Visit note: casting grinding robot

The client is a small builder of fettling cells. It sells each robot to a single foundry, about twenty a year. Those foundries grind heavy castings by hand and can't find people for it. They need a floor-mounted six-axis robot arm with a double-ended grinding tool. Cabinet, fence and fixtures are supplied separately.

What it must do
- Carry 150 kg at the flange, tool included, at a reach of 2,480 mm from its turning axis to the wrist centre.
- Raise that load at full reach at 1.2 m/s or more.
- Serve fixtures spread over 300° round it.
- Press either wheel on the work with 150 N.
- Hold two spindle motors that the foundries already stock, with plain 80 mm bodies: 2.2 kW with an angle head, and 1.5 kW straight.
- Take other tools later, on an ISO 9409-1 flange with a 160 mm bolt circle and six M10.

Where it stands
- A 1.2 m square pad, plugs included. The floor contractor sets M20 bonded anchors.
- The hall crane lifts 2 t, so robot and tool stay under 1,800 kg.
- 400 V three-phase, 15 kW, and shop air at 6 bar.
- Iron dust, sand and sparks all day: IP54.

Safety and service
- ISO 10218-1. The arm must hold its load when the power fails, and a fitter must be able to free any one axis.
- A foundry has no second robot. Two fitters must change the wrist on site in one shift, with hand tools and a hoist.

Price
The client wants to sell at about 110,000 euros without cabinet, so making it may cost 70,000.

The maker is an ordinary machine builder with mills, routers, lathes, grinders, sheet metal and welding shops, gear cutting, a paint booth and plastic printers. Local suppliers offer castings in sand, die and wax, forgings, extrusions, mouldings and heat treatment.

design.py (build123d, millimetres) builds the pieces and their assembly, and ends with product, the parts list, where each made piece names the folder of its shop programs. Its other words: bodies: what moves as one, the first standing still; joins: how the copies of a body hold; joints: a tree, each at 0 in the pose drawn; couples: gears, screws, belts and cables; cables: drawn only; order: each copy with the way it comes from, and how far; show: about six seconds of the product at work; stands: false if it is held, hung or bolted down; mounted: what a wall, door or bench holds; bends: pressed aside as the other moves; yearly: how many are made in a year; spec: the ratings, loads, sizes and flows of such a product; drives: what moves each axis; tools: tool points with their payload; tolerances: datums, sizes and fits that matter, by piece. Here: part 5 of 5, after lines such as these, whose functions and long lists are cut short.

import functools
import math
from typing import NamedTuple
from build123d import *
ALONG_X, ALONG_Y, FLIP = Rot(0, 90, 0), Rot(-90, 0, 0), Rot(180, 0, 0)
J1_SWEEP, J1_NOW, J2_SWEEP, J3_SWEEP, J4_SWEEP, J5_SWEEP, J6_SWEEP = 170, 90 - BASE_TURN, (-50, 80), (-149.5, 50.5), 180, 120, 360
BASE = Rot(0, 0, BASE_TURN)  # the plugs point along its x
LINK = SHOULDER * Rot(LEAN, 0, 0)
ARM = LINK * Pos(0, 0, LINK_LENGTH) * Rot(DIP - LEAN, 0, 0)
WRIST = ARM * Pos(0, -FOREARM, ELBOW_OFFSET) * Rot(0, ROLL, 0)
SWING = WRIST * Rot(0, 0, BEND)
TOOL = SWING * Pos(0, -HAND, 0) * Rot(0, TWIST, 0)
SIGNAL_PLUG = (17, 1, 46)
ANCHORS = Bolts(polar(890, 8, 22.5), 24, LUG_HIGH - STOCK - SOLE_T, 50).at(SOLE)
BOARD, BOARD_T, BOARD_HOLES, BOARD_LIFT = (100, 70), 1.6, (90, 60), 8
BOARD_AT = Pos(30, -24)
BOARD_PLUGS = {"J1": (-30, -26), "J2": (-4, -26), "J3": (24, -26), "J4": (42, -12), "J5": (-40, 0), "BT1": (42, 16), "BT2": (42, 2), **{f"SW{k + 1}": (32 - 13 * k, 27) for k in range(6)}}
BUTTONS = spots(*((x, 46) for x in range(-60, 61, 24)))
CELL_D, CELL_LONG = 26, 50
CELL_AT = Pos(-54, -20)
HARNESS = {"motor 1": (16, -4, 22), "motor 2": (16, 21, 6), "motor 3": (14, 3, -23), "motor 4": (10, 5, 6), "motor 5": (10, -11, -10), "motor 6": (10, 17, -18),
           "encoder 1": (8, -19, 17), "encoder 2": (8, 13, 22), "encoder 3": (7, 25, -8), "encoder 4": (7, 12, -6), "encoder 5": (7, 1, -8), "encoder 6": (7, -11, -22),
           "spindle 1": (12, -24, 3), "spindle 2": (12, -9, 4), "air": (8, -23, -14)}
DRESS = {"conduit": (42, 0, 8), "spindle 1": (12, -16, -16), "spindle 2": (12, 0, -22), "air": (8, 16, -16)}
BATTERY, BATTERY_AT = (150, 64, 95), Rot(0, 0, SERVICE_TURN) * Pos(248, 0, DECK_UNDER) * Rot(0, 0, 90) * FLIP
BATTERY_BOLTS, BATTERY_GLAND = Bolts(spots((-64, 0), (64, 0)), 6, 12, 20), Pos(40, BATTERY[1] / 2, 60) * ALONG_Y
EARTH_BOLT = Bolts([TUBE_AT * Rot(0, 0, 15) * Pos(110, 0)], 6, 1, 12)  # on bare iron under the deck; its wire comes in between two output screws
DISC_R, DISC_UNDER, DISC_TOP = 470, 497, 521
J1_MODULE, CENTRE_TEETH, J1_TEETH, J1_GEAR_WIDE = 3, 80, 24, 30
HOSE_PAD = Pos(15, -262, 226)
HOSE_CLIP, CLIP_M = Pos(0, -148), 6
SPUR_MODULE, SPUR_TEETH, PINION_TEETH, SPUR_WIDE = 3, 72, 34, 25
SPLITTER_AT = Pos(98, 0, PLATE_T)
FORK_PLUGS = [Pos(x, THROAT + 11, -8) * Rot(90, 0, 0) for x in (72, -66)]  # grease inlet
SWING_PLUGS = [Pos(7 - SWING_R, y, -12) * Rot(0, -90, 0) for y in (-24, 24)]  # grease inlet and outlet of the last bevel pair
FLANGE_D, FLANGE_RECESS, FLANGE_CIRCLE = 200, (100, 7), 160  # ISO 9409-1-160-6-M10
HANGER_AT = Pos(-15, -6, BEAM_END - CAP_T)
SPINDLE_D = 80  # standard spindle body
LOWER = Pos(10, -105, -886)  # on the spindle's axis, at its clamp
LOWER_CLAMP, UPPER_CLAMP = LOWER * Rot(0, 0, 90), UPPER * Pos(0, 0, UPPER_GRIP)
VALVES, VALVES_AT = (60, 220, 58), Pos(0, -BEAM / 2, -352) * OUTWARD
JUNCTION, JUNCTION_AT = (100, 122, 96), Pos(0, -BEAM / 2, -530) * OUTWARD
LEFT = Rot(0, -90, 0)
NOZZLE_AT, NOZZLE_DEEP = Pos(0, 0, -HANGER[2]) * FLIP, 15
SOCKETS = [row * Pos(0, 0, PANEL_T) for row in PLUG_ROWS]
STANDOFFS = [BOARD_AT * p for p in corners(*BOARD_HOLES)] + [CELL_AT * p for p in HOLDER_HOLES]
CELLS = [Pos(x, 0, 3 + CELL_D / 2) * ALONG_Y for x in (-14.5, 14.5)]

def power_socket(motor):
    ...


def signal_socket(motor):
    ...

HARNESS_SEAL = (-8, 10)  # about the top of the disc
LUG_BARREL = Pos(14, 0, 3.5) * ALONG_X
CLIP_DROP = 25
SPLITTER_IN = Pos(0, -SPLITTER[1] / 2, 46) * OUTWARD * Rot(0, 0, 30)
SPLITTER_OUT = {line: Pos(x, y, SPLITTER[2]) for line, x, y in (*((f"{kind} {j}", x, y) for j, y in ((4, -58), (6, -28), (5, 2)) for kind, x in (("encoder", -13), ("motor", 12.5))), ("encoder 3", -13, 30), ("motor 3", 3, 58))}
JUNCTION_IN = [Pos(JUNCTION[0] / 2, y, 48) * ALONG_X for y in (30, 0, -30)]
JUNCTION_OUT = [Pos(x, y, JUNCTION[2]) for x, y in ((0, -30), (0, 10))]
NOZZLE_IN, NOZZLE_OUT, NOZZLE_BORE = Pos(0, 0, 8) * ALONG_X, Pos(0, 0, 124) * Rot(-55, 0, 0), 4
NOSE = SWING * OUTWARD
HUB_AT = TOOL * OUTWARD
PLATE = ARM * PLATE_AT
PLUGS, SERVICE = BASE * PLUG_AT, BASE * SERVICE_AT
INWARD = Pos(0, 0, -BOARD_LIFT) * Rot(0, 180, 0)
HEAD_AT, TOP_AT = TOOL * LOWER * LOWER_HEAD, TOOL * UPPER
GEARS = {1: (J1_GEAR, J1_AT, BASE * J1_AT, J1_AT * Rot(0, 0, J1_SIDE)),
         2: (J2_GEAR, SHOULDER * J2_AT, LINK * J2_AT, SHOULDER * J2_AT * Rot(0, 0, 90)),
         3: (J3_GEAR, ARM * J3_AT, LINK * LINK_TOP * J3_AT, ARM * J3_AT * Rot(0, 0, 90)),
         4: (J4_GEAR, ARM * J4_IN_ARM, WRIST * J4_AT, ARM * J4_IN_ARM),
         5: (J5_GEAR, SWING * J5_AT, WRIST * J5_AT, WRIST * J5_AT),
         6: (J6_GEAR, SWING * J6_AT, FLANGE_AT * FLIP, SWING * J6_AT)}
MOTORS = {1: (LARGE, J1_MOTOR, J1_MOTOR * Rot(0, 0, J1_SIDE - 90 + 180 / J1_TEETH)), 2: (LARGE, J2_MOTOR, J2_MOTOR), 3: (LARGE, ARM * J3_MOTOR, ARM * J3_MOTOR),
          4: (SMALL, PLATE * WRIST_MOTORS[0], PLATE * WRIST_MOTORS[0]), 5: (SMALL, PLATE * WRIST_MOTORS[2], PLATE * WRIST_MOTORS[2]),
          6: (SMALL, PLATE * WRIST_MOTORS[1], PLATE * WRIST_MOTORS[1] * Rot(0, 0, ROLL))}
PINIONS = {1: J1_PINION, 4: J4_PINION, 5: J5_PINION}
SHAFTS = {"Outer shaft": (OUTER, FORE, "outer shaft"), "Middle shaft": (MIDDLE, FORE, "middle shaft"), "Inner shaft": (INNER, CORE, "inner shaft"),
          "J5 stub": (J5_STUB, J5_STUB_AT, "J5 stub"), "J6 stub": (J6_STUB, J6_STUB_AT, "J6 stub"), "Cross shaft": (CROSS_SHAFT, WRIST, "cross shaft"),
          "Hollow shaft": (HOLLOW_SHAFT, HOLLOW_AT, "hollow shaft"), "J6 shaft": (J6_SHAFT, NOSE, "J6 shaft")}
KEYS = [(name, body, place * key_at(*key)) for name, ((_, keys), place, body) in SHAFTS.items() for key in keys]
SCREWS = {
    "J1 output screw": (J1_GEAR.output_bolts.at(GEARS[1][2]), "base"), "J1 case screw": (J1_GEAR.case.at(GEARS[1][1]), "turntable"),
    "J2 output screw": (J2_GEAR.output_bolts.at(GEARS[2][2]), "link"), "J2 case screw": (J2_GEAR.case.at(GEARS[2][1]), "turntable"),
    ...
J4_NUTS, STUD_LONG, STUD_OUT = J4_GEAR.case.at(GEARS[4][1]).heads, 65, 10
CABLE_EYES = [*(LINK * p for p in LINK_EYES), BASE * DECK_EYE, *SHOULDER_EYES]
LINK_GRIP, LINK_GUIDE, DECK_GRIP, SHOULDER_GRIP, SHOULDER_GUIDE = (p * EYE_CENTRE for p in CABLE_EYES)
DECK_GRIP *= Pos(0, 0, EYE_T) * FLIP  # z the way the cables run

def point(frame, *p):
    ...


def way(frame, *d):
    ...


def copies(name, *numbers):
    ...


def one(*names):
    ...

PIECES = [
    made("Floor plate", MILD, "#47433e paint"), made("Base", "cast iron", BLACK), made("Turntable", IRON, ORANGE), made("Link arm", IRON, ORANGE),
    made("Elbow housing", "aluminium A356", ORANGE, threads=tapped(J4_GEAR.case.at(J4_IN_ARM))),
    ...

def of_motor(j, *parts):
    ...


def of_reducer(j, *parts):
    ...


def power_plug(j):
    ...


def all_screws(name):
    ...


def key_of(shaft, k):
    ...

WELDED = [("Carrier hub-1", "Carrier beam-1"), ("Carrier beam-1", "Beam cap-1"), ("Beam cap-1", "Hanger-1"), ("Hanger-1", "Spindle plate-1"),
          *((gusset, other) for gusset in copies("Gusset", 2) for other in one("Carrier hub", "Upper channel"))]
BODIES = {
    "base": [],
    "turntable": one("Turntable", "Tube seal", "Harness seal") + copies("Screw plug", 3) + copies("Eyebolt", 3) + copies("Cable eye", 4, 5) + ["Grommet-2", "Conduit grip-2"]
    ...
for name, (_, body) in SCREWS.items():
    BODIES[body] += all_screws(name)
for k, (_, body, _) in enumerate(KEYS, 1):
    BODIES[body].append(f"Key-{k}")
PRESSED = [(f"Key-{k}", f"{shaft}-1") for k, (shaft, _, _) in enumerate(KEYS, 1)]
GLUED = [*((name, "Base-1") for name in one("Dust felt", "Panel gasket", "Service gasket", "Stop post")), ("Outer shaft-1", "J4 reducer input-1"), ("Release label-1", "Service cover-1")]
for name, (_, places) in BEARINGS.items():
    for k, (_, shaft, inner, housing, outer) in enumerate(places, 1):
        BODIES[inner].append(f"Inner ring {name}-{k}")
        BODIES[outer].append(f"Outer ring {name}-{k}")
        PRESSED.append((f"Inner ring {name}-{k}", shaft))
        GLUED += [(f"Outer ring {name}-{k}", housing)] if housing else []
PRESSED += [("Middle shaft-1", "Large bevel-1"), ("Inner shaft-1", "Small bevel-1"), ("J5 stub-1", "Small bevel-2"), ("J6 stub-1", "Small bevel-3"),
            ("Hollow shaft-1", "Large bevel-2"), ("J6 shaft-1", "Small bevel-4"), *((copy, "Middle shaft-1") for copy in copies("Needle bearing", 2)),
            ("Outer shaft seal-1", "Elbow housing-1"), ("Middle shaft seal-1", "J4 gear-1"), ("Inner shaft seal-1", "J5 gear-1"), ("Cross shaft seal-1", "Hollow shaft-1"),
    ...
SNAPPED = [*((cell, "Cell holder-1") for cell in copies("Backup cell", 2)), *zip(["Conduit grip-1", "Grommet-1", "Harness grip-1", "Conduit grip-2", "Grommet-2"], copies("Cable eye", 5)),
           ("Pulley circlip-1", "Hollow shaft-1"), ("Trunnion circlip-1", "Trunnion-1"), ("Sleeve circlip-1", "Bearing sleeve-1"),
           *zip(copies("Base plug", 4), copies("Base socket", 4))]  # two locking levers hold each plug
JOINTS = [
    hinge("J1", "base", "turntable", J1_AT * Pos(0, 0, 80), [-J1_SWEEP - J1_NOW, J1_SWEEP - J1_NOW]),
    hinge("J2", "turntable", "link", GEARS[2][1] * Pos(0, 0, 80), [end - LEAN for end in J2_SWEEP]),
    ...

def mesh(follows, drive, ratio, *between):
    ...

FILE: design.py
def reduced(follows, j):
    """A reducer's input turns with its carrier and against its case."""
    ratio = GEARS[j][0].ratio
    return {**mesh(follows, f"J{j}", {4: ratio, 5: 1 - ratio, 6: ratio}.get(j, ratio if j == 2 else -ratio), *of_reducer(j, "input", "case" if j == 5 else "carrier")), "unit": True}


SPUR_RATIO = -SPUR_TEETH / PINION_TEETH
# The wrist is a differential: the J5 motor also turns with J4, and the J6 motor with J4 and J5. A couple names only its main driver
COUPLES = [
    reduced("centre gear", 1), mesh("J1 rotor", "centre gear", -CENTRE_TEETH / J1_TEETH, "J1 pinion-1", "Centre gear-1"),
    reduced("J2 rotor", 2), reduced("J3 rotor", 3),
    reduced("outer shaft", 4), mesh("J4 rotor", "outer shaft", SPUR_RATIO, "J4 pinion-1", "J4 gear-1"),
    reduced("cross shaft", 5), {"follows": "J5 stub", "drive": "cross shaft", "between": ["Pulley-1", "Cross pulley-1"], "belt": "J5 belt-1"},
    mesh("middle shaft", "J5 stub", -1, "Large bevel-1", "Small bevel-2"), mesh("J5 rotor", "middle shaft", SPUR_RATIO, "J5 pinion-1", "J5 gear-1"),
    reduced("J6 shaft", 6), mesh("hollow shaft", "J6 shaft", -1, "Large bevel-2", "Small bevel-4"),
    {"follows": "J6 stub", "drive": "hollow shaft", "between": ["Pulley-2", "Hollow pulley-1"], "belt": "J6 belt-1"},
    mesh("inner shaft", "J6 stub", -1, "Small bevel-1", "Small bevel-3")]
# The speeds are top speeds, at the motors' 3,000 rpm. With the full load at full reach the controller lifts J2 within its motor's 7.5 kW, at 40 degrees a second.
RATINGS = {1: (4900, 12000, 100), 2: (9790, 24000, 75), 3: (4900, 12000, 95), 4: (1040, 2700, 135), 5: (1000, 2700, 135), 6: (680, 1500, 200)}
DRIVES = [{"joint": f"J{j}", "by": of_motor(j, "stator", "rotor"), "rated": rated, "peak": peak, "speed": speed, "brake": True, **({"with": "J4"} if j > 4 else {})} for j, (rated, peak, speed) in RATINGS.items()]
DRIVES += [{"joint": "lower wheel", "by": one("Lower spindle", "Lower arbor"), "rated": 3.5, "peak": 7, "speed": 36000}, {"joint": "upper wheel", "by": one("Upper spindle", "Upper arbor"), "rated": 1.2, "peak": 2.4, "speed": 72000}]


# ---------------------------------------------------------------- order of assembly
def put(names, frame=None, travel=None, *d):
    """Brings copies in from the z of a frame, or from the way d in it."""
    step = {"put": [names] if isinstance(names, str) else names}
    return {**step, "from": way(frame, *d), "travel": travel} if frame is not None else step


def led(name, frame, *moves):
    """Straight moves in a frame, from the copy's place outward."""
    return {"put": [name], "path": [way(frame, *move) for move in moves]}


def stretched(name):
    """Rubber rings are stretched on; a belt is slipped over its plain pulley before its roller goes in."""
    return {"put": [name], "in_place": "opened"}


def group(name, *steps):
    return {"group": name, "steps": list(steps)}


def drive_in(name, names=None, k=0):
    bolts = SCREWS[name][0]
    return put(names or all_screws(name), bolts.places[k], bolts.length + 20)


def bearing(name, k):
    return [f"Inner ring {name}-{k}", f"Outer ring {name}-{k}"]


def key_in(shaft, k):
    return put(key_of(shaft, k), KEYS[2 * list(SHAFTS).index(shaft) + k - 1][2], 10)


def reducer_unit(j, *more):
    return group(f"J{j} reducer", put(of_reducer(j, "case", "carrier", "input") + copies(f"J{j} main bearing", 2)), stretched(f"J{j} reducer seal-1"), *more)


def motor_unit(j):
    motor, place, rotor = MOTORS[j]
    steps = [put(of_motor(j, "stator", "rotor", "brake", "encoder")), put(of_motor(j, "motor seal"), place, 100, *DOWN),
             put(power_plug(j), place * power_socket(motor), 30), put(f"Encoder plug-{j}", place * signal_socket(motor), 30)]
    if j in PINIONS:
        steps += [put(f"J{j} pinion-1", place, 100, *DOWN)] if j == 1 else [group(f"J{j} pinion", put(f"J{j} pinion-1"), put(bearing("6809", j - 1), place, 20, *DOWN)), put(f"@J{j} pinion", place, 100, *DOWN)]
        steps += [put("J1 pinion washer-1" if j == 1 else f"Wrist pinion washer-{j - 3}", place, 100, *DOWN), put(f"J{j} pinion screw-1", place, 140, *DOWN)]
    return [group(f"J{j} motor", *steps), put(f"@J{j} motor", place, 180)]


def with_bearings(name, frame, size, first):
    """A shaft with its two bearings pressed on."""
    return group(name, put(f"{name}-1"), put(bearing(size, first), frame, 60, *DOWN), put(bearing(size, first + 1), frame, 90))


def bevel_on(name, frame, bevel, *shims):
    return [*(put(shim, frame, 40, *DOWN) for shim in shims), key_in(name, 1), put(bevel, frame, 40, *DOWN)]


def eye_on(screw, *numbers):
    return [*(put(f"Cable eye-{k}", CABLE_EYES[k - 1], 20) for k in numbers), drive_in(screw)]


def buffers_on(name, screw):
    return [*(group(f"{name} {k}", put([f"{name}-{k}", f"{name} back-{k}"])) for k in (1, 2)), *(put(f"@{name} {k}", LINK, 70, 1, 0, 0) for k in (1, 2)), drive_in(screw)]


DOWN, FRONT, BACK = (0, 0, -1), (0, -1, 0), (0, 1, 0)
WORLD = Pos()
ORDER = [
    # the base stands on a trestle until it is lowered onto its floor plate, which is anchored and grouted beforehand
    put("Base-1"), put("Stop post-1", WORLD, 90), put("Dust felt-1", WORLD, 20), put("Earth lug-1", WORLD, 20, *DOWN), drive_in("Earth screw"),
    reducer_unit(1, put("Centre gear-1", WORLD, 20), drive_in("Centre gear screw")),
    group("turntable", put("Turntable-1"), put("Tube seal-1", WORLD, 80, *DOWN), put("@J1 reducer", WORLD, 120, *DOWN), drive_in("J1 case screw"), put(copies("Eyebolt", 3), WORLD, 40),
          put(copies("Screw plug", 3), WORLD, 20), *eye_on("Shoulder eye screw", 4, 5), put("Conduit grip-2", SHOULDER_GRIP, 20), put("Grommet-2", SHOULDER_GUIDE, 20)),
    put("@turntable", WORLD, 250), drive_in("J1 output screw"), put("Cable tube-1", WORLD, 280, *DOWN), drive_in("Tube screw"),
    put("Tube bush-1", WORLD, 20, *DOWN), put("Harness seal-1", WORLD, 20), *eye_on("Deck eye screw", 3), put("Harness grip-1", DECK_GRIP, 20, *DOWN),
    put("Release battery-1", BASE * BATTERY_AT, 150), drive_in("Battery screw"),
    group("floor plate", put("Floor plate-1"), put(copies("Base dowel", 2), WORLD, 30)), put("@floor plate", WORLD, 40, *DOWN),
    *(led(f"Base bolt-{k}", BASE * place, (0, 0, 70), (120, 0, 0)) for k, place in enumerate(ANCHORS.places, 1)),
    *motor_unit(1), drive_in("J1 motor screw"),
    reducer_unit(2), put("@J2 reducer", GEARS[2][1], 260, *DOWN), drive_in("J2 case screw"), *motor_unit(2), drive_in("J2 motor screw"),
    group("link", put("Link arm-1"), *buffers_on("Buffer", "J2 buffer screw"), *buffers_on("Elbow buffer", "J3 buffer screw")),
    put("@link", GEARS[2][1], 100, *DOWN), drive_in("J2 output screw"),
    reducer_unit(3), group("elbow", put("Elbow housing-1"), put("@J3 reducer", GEARS[3][1], 280, *DOWN), drive_in("J3 case screw"), put("Outer shaft seal-1", ARM, 140, *BACK)),
    put("@elbow", GEARS[3][1], 100), drive_in("J3 output screw"), *motor_unit(3), drive_in("J3 motor screw"),
    put(one("Shoulder cover", "Elbow cover"), GEARS[2][1], 50, *DOWN), drive_in("Link cover screw"),
    *eye_on("Eye screw", 1, 2), put("Conduit grip-1", LINK_GRIP, 20), put("Grommet-1", LINK_GUIDE, 20),
    # the wrist, on a bench
    group("inner shaft", put("Inner shaft-1"), key_in("Inner shaft", 1), put("Small bevel-1", WRIST, 120, *FRONT), put(bearing("6003", 1), WRIST, 20, *FRONT)),
    group("middle shaft", put("Middle shaft-1"), put("Needle bearing-1", WRIST, 60, *FRONT), put("Needle bearing-2", WRIST, 60, *BACK), key_in("Middle shaft", 1),
          put("Large bevel-1", WRIST, 40, *FRONT), put(bearing("6809", 1), WRIST, 900, *BACK)),
    group("outer shaft", put("Outer shaft-1"), key_in("Outer shaft", 1), key_in("Outer shaft", 2)),
    with_bearings("J5 stub", WRIST, "6203", 1), with_bearings("J6 stub", WRIST, "6203", 3),
    group("bevel block", put("Bevel block-1"), put("@J5 stub", WRIST, 120, *DOWN), put("@J6 stub", WRIST, 100, *DOWN), put("Bearing keeper-1", WRIST, 40, *DOWN), drive_in("Keeper screw"),
          *bevel_on("J5 stub", WRIST, "Small bevel-2", "Bevel shim-1"), *bevel_on("J6 stub", WRIST, "Small bevel-3", "Bevel shim-2")),
    with_bearings("Hollow shaft", SWING, "6007", 1),
    group("trunnion", put("Trunnion-1"), put("@Hollow shaft", SWING, 80, *DOWN), put("Trunnion circlip-1", SWING, 40, *DOWN), *bevel_on("Hollow shaft", SWING, "Large bevel-2")),
    with_bearings("J6 shaft", NOSE, "6003", 2),
    group("sleeve", put("Bearing sleeve-1"), put("@J6 shaft", NOSE, 150, *DOWN), put("Sleeve circlip-1", NOSE, 40, *DOWN), *bevel_on("J6 shaft", NOSE, "Small bevel-4", "Sleeve shim-1"), key_in("J6 shaft", 2)),
    group("cross shaft", put("Cross shaft-1"), key_in("Cross shaft", 1)), group("cross pulley", put("Cross pulley-1"), put(bearing("6907", 1), WRIST, 20)),
    reducer_unit(4), reducer_unit(5, put("@cross shaft", SWING, 50)), reducer_unit(6), group("tool flange", put("Tool flange-1"), put("Flange dowel-1", HUB_AT, 20)),
    group("swing", put("Swing body-1"), put("@trunnion", SWING, 60), drive_in("Trunnion screw"), put(bearing("6914", 1), SWING, 60), put("@sleeve", NOSE, 200), drive_in("Sleeve screw"),
          put("@J6 reducer", NOSE, 80), drive_in("J6 case screw"), put("@tool flange", NOSE, 20), drive_in("J6 output screw"),
          put("@J5 reducer", SWING, 240, *DOWN), drive_in("J5 case screw"), put("Cross shaft seal-1", SWING, 50), put(copies("Screw plug", 8, 9), SWING * SWING_PLUGS[0], 20)),
    group("wrist", put("Wrist fork-1"), put("@inner shaft", WRIST, 200, *BACK), put("@middle shaft", WRIST, 950, *BACK), put("@J4 reducer", WRIST, 900, *BACK), drive_in("J4 output screw"),
          put("@outer shaft", WRIST, 820, *BACK), key_in("Middle shaft", 2), put("@bevel block", WRIST, 120), drive_in("Block screw"),
          put(copies("Screw plug", 6, 7), WRIST * FORK_PLUGS[0], 20), put(copies("Cheek dowel", 2), WRIST, 20, *DOWN), put(copies("Dowel", 3, 4), WRIST, 20), put("@swing", WRIST, 100, *DOWN),
          put("Thin cheek-1", WRIST, 40, *DOWN), drive_in("Cheek screw"), drive_in("J5 output screw"),
          put(copies("Pulley spacer", 2), WRIST, 40), key_in("J6 stub", 2), key_in("Hollow shaft", 2), put(["Pulley-2", "Hollow pulley-1"], WRIST, 60), put("Pulley circlip-1", WRIST, 40), stretched("J6 belt-1"),
          put(["Roller hub-2", "Roller-2"], WRIST, 60), drive_in("J6 roller screw"), key_in("J5 stub", 2), key_in("Cross shaft", 2), put("Pulley-1", WRIST, 40), put("@cross pulley", WRIST, 40),
          put(copies("End washer", 3), WRIST, 30), *(drive_in(f"{name} screw") for name in ("J5 stub", "J6 stub", "Cross shaft")), stretched("J5 belt-1"), put("Bearing bridge-1", WRIST, 30), drive_in("Bridge screw"),
          put("Roller riser-1", WRIST, 60), put(["Roller hub-1", "Roller-1"], WRIST, 40), drive_in("J5 roller screw"), put("Fork cover-1", WRIST, 30), drive_in("Fork cover screw")),
    put(copies("Wrist stud", len(J4_NUTS)), ARM, 80, *FRONT), put("@wrist", ARM, 850, *FRONT),
    # the fork is turned by hand from nut to nut, and each is tightened through its flute
    *(led(f"Wrist nut-{k}", place, (0, 0, 12), (150, 0, 0)) for k, place in enumerate(J4_NUTS, 1)),
    group("J4 gear", put("J4 gear-1"), put(bearing("6013", 1), ARM, 40, *FRONT), put("Middle shaft seal-1", ARM, 30, *BACK)),
    group("J5 gear", put("J5 gear-1"), put(bearing("6809", 2), ARM, 30, *FRONT), put("Inner shaft seal-1", ARM, 20, *BACK)),
    put("@J4 gear", ARM, 150, *BACK), put("@J5 gear", ARM, 100, *BACK), key_in("Inner shaft", 2), put("Coupling-1", ARM, 50, *BACK), put(copies("Dowel", 1, 2), ARM, 20, *BACK),
    put("Motor plate-1", PLATE, 50), drive_in("Plate screw"), put(copies("Screw plug", 4, 5), PLATE, 20), *motor_unit(4), *motor_unit(5), *motor_unit(6), drive_in("Wrist motor screw"),
    *(group(f"guard {k}", put(f"Motor guard-{k}"), put(copies("Guard insert", 2 * k - 1, 2 * k), PLATE, 20, *DOWN)) for k in (1, 2)),
    put("Harness splitter-1", PLATE, 20), drive_in("Splitter screw"), put("@guard 1", PLATE, 340), put("@guard 2", PLATE, 340), drive_in("Guard screw"),
    group("hose strap", put("Hose strap-1"), put("Hose clip-1", ARM, 20, *DOWN), drive_in("Clip screw")), put("@hose strap", ARM, 60), drive_in("Strap screw"),
    # the base's panels
    group("service cover", put("Service cover-1"), put(copies("Standoff", len(STANDOFFS)), SERVICE, 20), put(copies("Release button", len(BUTTONS)), SERVICE, 30),
          put(copies("Button nut", len(BUTTONS)), SERVICE, 30, *DOWN), put("Release label-1", SERVICE, 20),
          put("Brake board-1", SERVICE, 20, *DOWN), drive_in("Board screw"), put("Cell holder-1", SERVICE, 20, *DOWN), drive_in("Holder screw"), put(copies("Backup cell", 2), SERVICE, 30, *DOWN)),
    put("Service gasket-1", SERVICE, 10), put("Panel gasket-1", PLUGS, 10), put("@service cover", SERVICE, 60), drive_in("Service screw"),
    put("Plug panel-1", PLUGS, 20), drive_in("Panel screw"), put(copies("Base socket", 4), PLUGS, 40), drive_in("Socket screw"), put(copies("Base plug", 4), PLUGS, 40),
    # the tool
    group("carrier", put("Carrier hub-1"), *(put(name, TOOL, 30, *DOWN) for name in one("Carrier beam", "Beam cap", "Hanger")), put("Spindle plate-1", TOOL, 30, -1, 0, 0),
          put(copies("Gusset", 2), TOOL, 30), put("Upper channel-1", TOP_AT, 30, *FRONT),
          put("Lower saddle-1", TOOL * LOWER_CLAMP, 30, *FRONT), drive_in("Lower saddle screw"), put("Upper saddle-1", TOP_AT, 50, *FRONT), put(all_screws("Upper saddle screw"), TOP_AT, 150, *BACK)),
    put("@carrier", HUB_AT, 60), drive_in("Hub screw"),
    put("Valve island-1", TOOL, 20, *FRONT), drive_in("Valve screw"), put("Junction box-1", TOOL, 20, *FRONT), drive_in("Junction screw"), put("Air nozzle-1", TOOL, 20, *DOWN),
    put(one("Lower spindle", "Lower arbor"), TOOL * LOWER_CLAMP, 100, *FRONT), put("Lower clamp-1", TOOL * LOWER_CLAMP, 90, *FRONT), drive_in("Lower clamp screw"), put("Lower wheel-1", HEAD_AT, 30),
    put(one("Upper spindle", "Upper spindle cap", "Upper arbor"), TOP_AT, 100, *FRONT), put("Upper clamp-1", TOP_AT, 90, *FRONT), drive_in("Upper clamp screw"), put("Upper wheel-1", TOP_AT, 30)]
SHOW = [{"move": {"J1": -8, "J2": 4, "J3": -3, "J5": 8, "lower wheel": 1440}, "seconds": 1.2},
        {"move": {"J1": 8, "J2": -2, "J3": 4, "J4": -10, "J5": -8, "lower wheel": 2880}, "seconds": 1.2},
        {"move": {"J1": -20, "J2": -25, "J3": -10, "J4": -11, "J5": 45, "J6": 15}, "seconds": 1.2},
        {"move": {"J1": -45, "J2": 15, "J3": 5, "J6": 195}, "seconds": 1.6},
        {"move": {"J1": -35, "J2": 22, "J3": -5, "J4": 5, "J5": 30, "upper wheel": 1440}, "seconds": 1.2}]


# ---------------------------------------------------------------- cables
def run(body, frame, *points):
    return [(body, (frame * Pos(*p)).position, None) for p in points]


def through(body, frame, x, y, z, sense=1):
    """A point where the cable runs along the z of a frame."""
    return [(body, (frame * Pos(x, y, z)).position, Vector(way(frame, 0, 0, sense)))]


def cable(d, *legs, finish="black rubber"):
    points = [p for leg in legs for p in leg]
    rows = []
    for before, (body, at, along), after in zip(points[:1] + points, points, points[1:] + points[-1:]):
        along = along or sum(((b - a).normalized() for a, b in ((before[1], at), (at, after[1])) if a != b), Vector())
        rows.append([body, [round(v, 1) for v in at], [round(v, 3) for v in along.normalized()]])
    return {"d": d, "finish": finish, "through": rows}


def from_socket(k, x):
    """Out of the back of a base socket, and from the upper two down the notch in the deck."""
    notch = {2: [(370, x, 262), (330, x, 222)], 3: [(362, x, 318), (364, x, 252), (320, x, 205)]}
    return through("base", PLUGS * SOCKETS[k], x, 0, -22, -1) + run("base", BASE, *notch.get(k, []))


# The harness lies in a free loop under the deck: 1.4 m from its grip to the seal, which J1 twists by 120 degrees a metre at most. Rows: x, y, z, heading, dip
LOOP = [(115, -50, 172, 228, 25), (45, -170, 105, 232, 20), (-80, -245, 72, 190, 5), (-210, -205, 70, 135, 0), (-255, -85, 70, 80, 0), (-155, 0, 72, 0, -5), (-35, 0, 125, 0, -48)]


def from_the_base(line):
    """From the line's socket through the grip, the loop and the tube to the top of the seal."""
    _, x, y = HARNESS[line]
    kind = line.split()[0]
    socket = {"motor": int(line[-1] in "12"), "encoder": 2, "spindle": 3, "air": 3}[kind]
    leg = from_socket(socket, 10 if kind == "air" else 1.6 * x) + through("base", DECK_GRIP, x, y, -12) + through("base", DECK_GRIP, x, y, 12)
    for k, (*at, heading, dip) in enumerate(LOOP, 1):
        leg += through("base", BASE * Pos(*at) * Rot(0, 0, heading) * Rot(0, 90 + dip, 0) * Rot(0, 0, J1_NOW * k / (len(LOOP) + 1) - 90), x, y, 0)
    return leg + through("base", WORLD, x, y, 240) + [p for z in HARNESS_SEAL for p in through("turntable", WORLD, x, y, DISC_TOP + z)]


def into_motor(j, kind):
    motor, place, _ = MOTORS[j]
    socket, (_, _, long) = (power_socket, motor.plug) if kind == "motor" else (signal_socket, SIGNAL_PLUG)
    return through("turntable" if j < 3 else "elbow", place * socket(motor), 0, 0, long, -1)


def lead(kind, j, *legs):
    """A motor's or an encoder's cable: from the base to J1 and J2, from the splitter to the others."""
    line = f"{kind} {j}"
    start = from_the_base(line) if j < 3 else through("elbow", PLATE * SPLITTER_AT * SPLITTER_OUT[line], 0, 0, 12)
    return cable(HARNESS[line][0], start, *legs, into_motor(j, kind))


def to_the_grip(line, x, y):
    _, u, v = HARNESS[line]
    return from_the_base(line) + run("turntable", WORLD, (u / 2 - 12, v / 2 - 22, 690)) + through("turntable", SHOULDER_GRIP, x, y, -3)


def in_conduit(line):
    """One of the eight cables of J3 to J6. It runs on inside the conduit to the splitter, and is drawn again from there."""
    d, x, y = HARNESS[line]
    return cable(d, to_the_grip(line, DRESS["conduit"][1] + (x - 5) / 2, DRESS["conduit"][2] + (y + 9) / 2))


def along_the_link(name):
    return [p for eye in (LINK_GRIP, LINK_GUIDE) for p in through("link", eye, *DRESS[name][1:], 0)]


def round_the_hub(name):
    """The loop from the shoulder's grip to the link's, with the slack for all of J2."""
    _, x, y = DRESS[name]
    return through("turntable", SHOULDER_GRIP, x, y, 90) + [p for place in (Pos(-425, -115, 765) * Rot(0, 0, 55) * Rot(0, -92, 0), Pos(-490, -290, 830) * Rot(0, 0, 92) * Rot(0, -48, 0))
                                                            for p in through("turntable", place * Rot(0, 0, 90), x, y, 0)] + through("link", LINK_GRIP, x, y, -60)


def to_the_tool(k, name):
    """One of the three tool lines: through the link's eyes and the clip, then in a deep loop."""
    u, v = (9.5 * f(math.radians(120 * k)) for f in (math.cos, math.sin))
    return (along_the_link(name) + run("link", LINK * Pos(u, v, 0), (-415, 10, 960)) + run("elbow", ARM * Pos(u, v, 0), (-400, -110, 40), (-290, -330, 170))
            + through("elbow", ARM * HOSE_PAD * HOSE_CLIP * Pos(0, 0, -CLIP_DROP) * ALONG_X, u, v, 0)
            + run("elbow", ARM * Pos(u, v, 0), (120, -470, 190), (160, -535, 90), (128, -580, -48), (85, -686, -203), (58, -790, -331))
            + run("flange", TOOL * Pos(u, 0, v), (-20, 360, -450), (70, 250, -470), (118, 130, -445), (112, 10, -372)))


def on_board(name, sense=-1):
    return through("base", SERVICE * BOARD_AT * INWARD, *BOARD_PLUGS[name], BOARD_T + 6, sense)


def under_the_deck(z, r=250):
    return [p for turn in (30, 65, 100) for p in run("base", BASE * Rot(0, 0, turn), (r, 0, z))]


# Supplies, all through the four sockets in the base, counted from the floor; all but the air come from the cabinet:
#   400 V from six servo drives: J1 to J3 22 A rated and 55 A peak on 4 mm2 and M40 plugs, J4 to J6 6 A and 18 A on 1.5 mm2 and M23 plugs. Socket 1 feeds J3 to J6, socket 2 J1 and J2.
#   5 V 0.2 A and a serial line from each drive to its encoder, all six on socket 3; the two 3.6 V cells beside the board keep the turn counts.
#   400 V from two inverters, 5 A each, on socket 4: the two spindle cables, one of whose spare pairs switches the air valve.
#   24 V 6 A and the controller's brake line on socket 4, to the brake board. Its six outputs (1 A to J1 to J3, 0.5 A to J4 to J6) go to the brake pair of each motor cable.
#   The release battery charges from these 24 V. On the board it feeds the six release buttons and nothing else, so that the brakes close when the mains fail.
#   Shop air at 6 bar on socket 4; it is shut off and vented before the plug is pulled.
#   The stop buttons on cabinet and pendant give a category 1 stop: the drives halt the arm and hold it, the brake line drops, and 0.15 s later two contactors in series open ahead of the drives.
#   Each brake coil lets go against 33 V on the board, so that a brake closes in about 50 ms if the mains fail too.
#   The cabinet has the isolator and 32 A fuses. Each power cable's earth core ends on its motor's frame; the base has an earth screw of its own.
#   The wheels run bare, as they must to reach into a casting: the robot works behind an interlocked fence, which is the site's.
HOSE = "#8c8272 rubber"
CABLES = [
    lead("motor", 1, run("turntable", WORLD, (-55, 30, 640), (-145, 65, 695), (-180, 200, 750), (-160, 355, 790), (-85, 385, 810))),
    lead("encoder", 1, run("turntable", WORLD, (-70, 18, 620), (-170, 50, 690), (-165, 190, 830), (-95, 310, 895))),
    lead("motor", 2, through("turntable", SHOULDER_GUIDE, -6, -6, 0), run("turntable", WORLD, (150, -45, 945), (280, -60, 935), (360, -135, 885))),
    lead("encoder", 2, through("turntable", SHOULDER_GUIDE, -6, 12, 0), run("turntable", WORLD, (150, -62, 922), (275, -120, 880), (350, -230, 780), (425, -380, 735), (455, -330, 700), (460, -240, 780))),
    *(in_conduit(f"{kind} {j}") for j in (3, 4, 5, 6) for kind in ("motor", "encoder")),
    cable(DRESS["conduit"][0], through("turntable", SHOULDER_GRIP, *DRESS["conduit"][1:], -3), round_the_hub("conduit"), along_the_link("conduit"), run("link", LINK, (-440, 140, 965)),
          run("elbow", ARM, (-335, 220, 55), (-205, 250, 260), (25, 170, 334), (130, 280, 295)), through("elbow", PLATE * SPLITTER_AT * SPLITTER_IN, 0, 0, 12, -1)),
    lead("motor", 3, run("elbow", ARM, (150, 475, -25), (250, 420, -70), (370, 310, -65), (408, 235, -20))),
    lead("encoder", 3, run("elbow", ARM, (110, 465, -30), (215, 420, -95), (380, 280, -100), (480, 170, -35))),
    lead("motor", 4, run("elbow", PLATE, (150, -80, 195), (160, -125, 215))), lead("encoder", 4, run("elbow", PLATE, (90, -75, 215), (135, -115, 290))),
    lead("motor", 5, run("elbow", PLATE, (135, 35, 190), (160, 115, 215))), lead("encoder", 5, run("elbow", PLATE, (95, 40, 200), (130, 110, 280))),
    lead("motor", 6, run("elbow", PLATE, (125, -80, 210), (190, -65, 230), (190, -15, 235))), lead("encoder", 6, run("elbow", PLATE, (85, -55, 225), (135, -60, 295), (145, -15, 295))),
    *(cable(DRESS[line][0], to_the_grip(line, *DRESS[line][1:]), round_the_hub(line), to_the_tool(k, line),
            run("flange", TOOL, (128, -80 - 14 * k, -392 - 20 * k), (125, -88, -470 - 25 * k)), through("flange", TOOL * JUNCTION_AT * JUNCTION_IN[k], 0, 0, 12, -1)) for k, line in enumerate(("spindle 1", "spindle 2"))),
    # shop air: the hose rises with the cables
    cable(DRESS["air"][0], to_the_grip("air", *DRESS["air"][1:]), round_the_hub("air"), to_the_tool(2, "air"), run("flange", TOOL, (90, -90, -310), (25, -140, -335)), through("flange", TOOL * VALVES_AT, 0, -30, VALVES[2], -1), finish=HOSE),
    cable(8, through("flange", TOOL * VALVES_AT * ALONG_X, -30, -80, VALVES[0] / 2), run("flange", TOOL, (85, -40, -470), (70, 40, -620), (75, 20, -830)),
          through("flange", TOOL * HANGER_AT * NOZZLE_AT * NOZZLE_IN, 0, 0, 9.5, -1), finish=HOSE),
    # purge air for the upper spindle's nose
    cable(4, through("flange", TOOL * VALVES_AT * LEFT, 30, 80, VALVES[0] / 2), run("flange", TOOL, (-70, -45, -225), (-130, 20, -100), (-135, 60, 40), (-75, 115, 190), (-45, 139, 278), (-30, 152, 335), (-20, 138, 373)),
          through("flange", TOP_AT * ALONG_Y, 0, -160, SPINDLE_D / 2 - 2, -1)),
    cable(8, through("flange", TOOL * VALVES_AT, 0, -80, VALVES[2]), run("flange", TOOL, (0, -165, -450), (0, -178, -500)), through("flange", TOOL * JUNCTION_AT * JUNCTION_OUT[1], 0, 0, 12, -1)),
    cable(14, through("flange", TOOL * JUNCTION_AT * JUNCTION_OUT[0], 0, 0, 12), run("flange", TOOL, (0, -195, -605), (0, -180, -655)), through("flange", TOOL * LOWER * Rot(90, 0, 0), 0, 214, 14, -1)),
    cable(12, through("flange", TOOL * JUNCTION_AT * JUNCTION_IN[2], 0, 0, 12), run("flange", TOOL, (115, -130, -515), (50, -170, -400), (-5, -122, -270), (-55, -72, -140), (-62, -60, -10), (-30, -62, 75)), through("flange", TOP_AT, 0, 0, -108)),
    # in the base: the earth, 24 V, the release battery, the brake outputs, the backup voltage, the buttons and the cells
    cable(5, from_socket(1, -48), run("base", BASE, (320, -62, 226)), run("base", BASE * EARTH_BOLT.places[0], (120, 0, 22), (70, 0, 8)), through("base", BASE * EARTH_BOLT.places[0] * LUG_BARREL, 0, 0, 10, -1), finish="#9ab81e plastic"),
    cable(7, from_socket(3, 44), under_the_deck(110), on_board("J1")),
    cable(7, through("base", BASE * BATTERY_AT * BATTERY_GLAND, 0, 0, 12), on_board("J5")),
    *(cable(8, from_socket(k, 48), under_the_deck(122 + 12 * k, 232), on_board(f"J{k + 2}")) for k in (0, 1)),
    cable(5, from_socket(2, 51), under_the_deck(95), on_board("J4")),
    *(cable(2.5, through("base", SERVICE * place, 0, 0, -17, -1), on_board(f"SW{k}"), finish="red plastic") for k, place in enumerate(BUTTONS, 1)),
    *(cable(2.5, through("base", SERVICE * CELL_AT * INWARD * place, 0, 0, CELL_LONG / 2), run("base", SERVICE, (-44 + 12 * k, 26, -46)), on_board(f"BT{k}"), finish="red plastic") for k, place in enumerate(CELLS, 1))]
product = {
    "name": "Casting grinding robot", "yearly": 20, "stands": False, "mounted": ["Floor plate-1"],  # on eight M20 anchors
    "pieces": {name: words for piece in PIECES for name, words in piece.items()},
    "bodies": BODIES,
    "joins": [[*pair, kind] for kind, pairs in (("press", PRESSED), ("weld", WELDED), ("snap", SNAPPED), ("glue", GLUED)) for pair in pairs]
             + [[f"{end} spindle-1", f"{end} {half}-1", "clamp"] for end in ("Lower", "Upper") for half in ("clamp", "saddle")],
    "bends": [["Dust felt-1", "Turntable-1"]], "joints": JOINTS, "couples": COUPLES, "drives": DRIVES,
    "tools": [{"on": "Tool flange-1", "at": point(TOOL), "payload_kg": 150}],
    "order": ORDER, "show": SHOW, "cables": CABLES,
    # The motor plate is centred on the bulkhead's bearing seat by a mandrel and screwed on; its dowel holes are then reamed through both, and the two stay a pair.
    "tolerances": {"together": [["Elbow housing", "Motor plate"]]},
    "spec": {"grams": 1390000, "volts": 400, "watts": 15000, "ip": 54, "mates": [["Tool flange-1", f"PCD {FLANGE_CIRCLE}"]],
             "loads": [{"on": "Tool flange-1", "newtons": 1500, "way": DOWN, "at": point(TOOL)}, {"on": "Lower spindle-1", "newtons": 150, "way": BACK, "at": point(HEAD_AT)}],
             "flows": [{"of": "air", "bar": 6, "in": point(TOOL * HANGER_AT * NOZZLE_AT * NOZZLE_IN, 0, 0, 7), "out": point(TOOL * HANGER_AT * NOZZLE_AT * NOZZLE_OUT, 0, 0, 44), "bore": 3}]}}
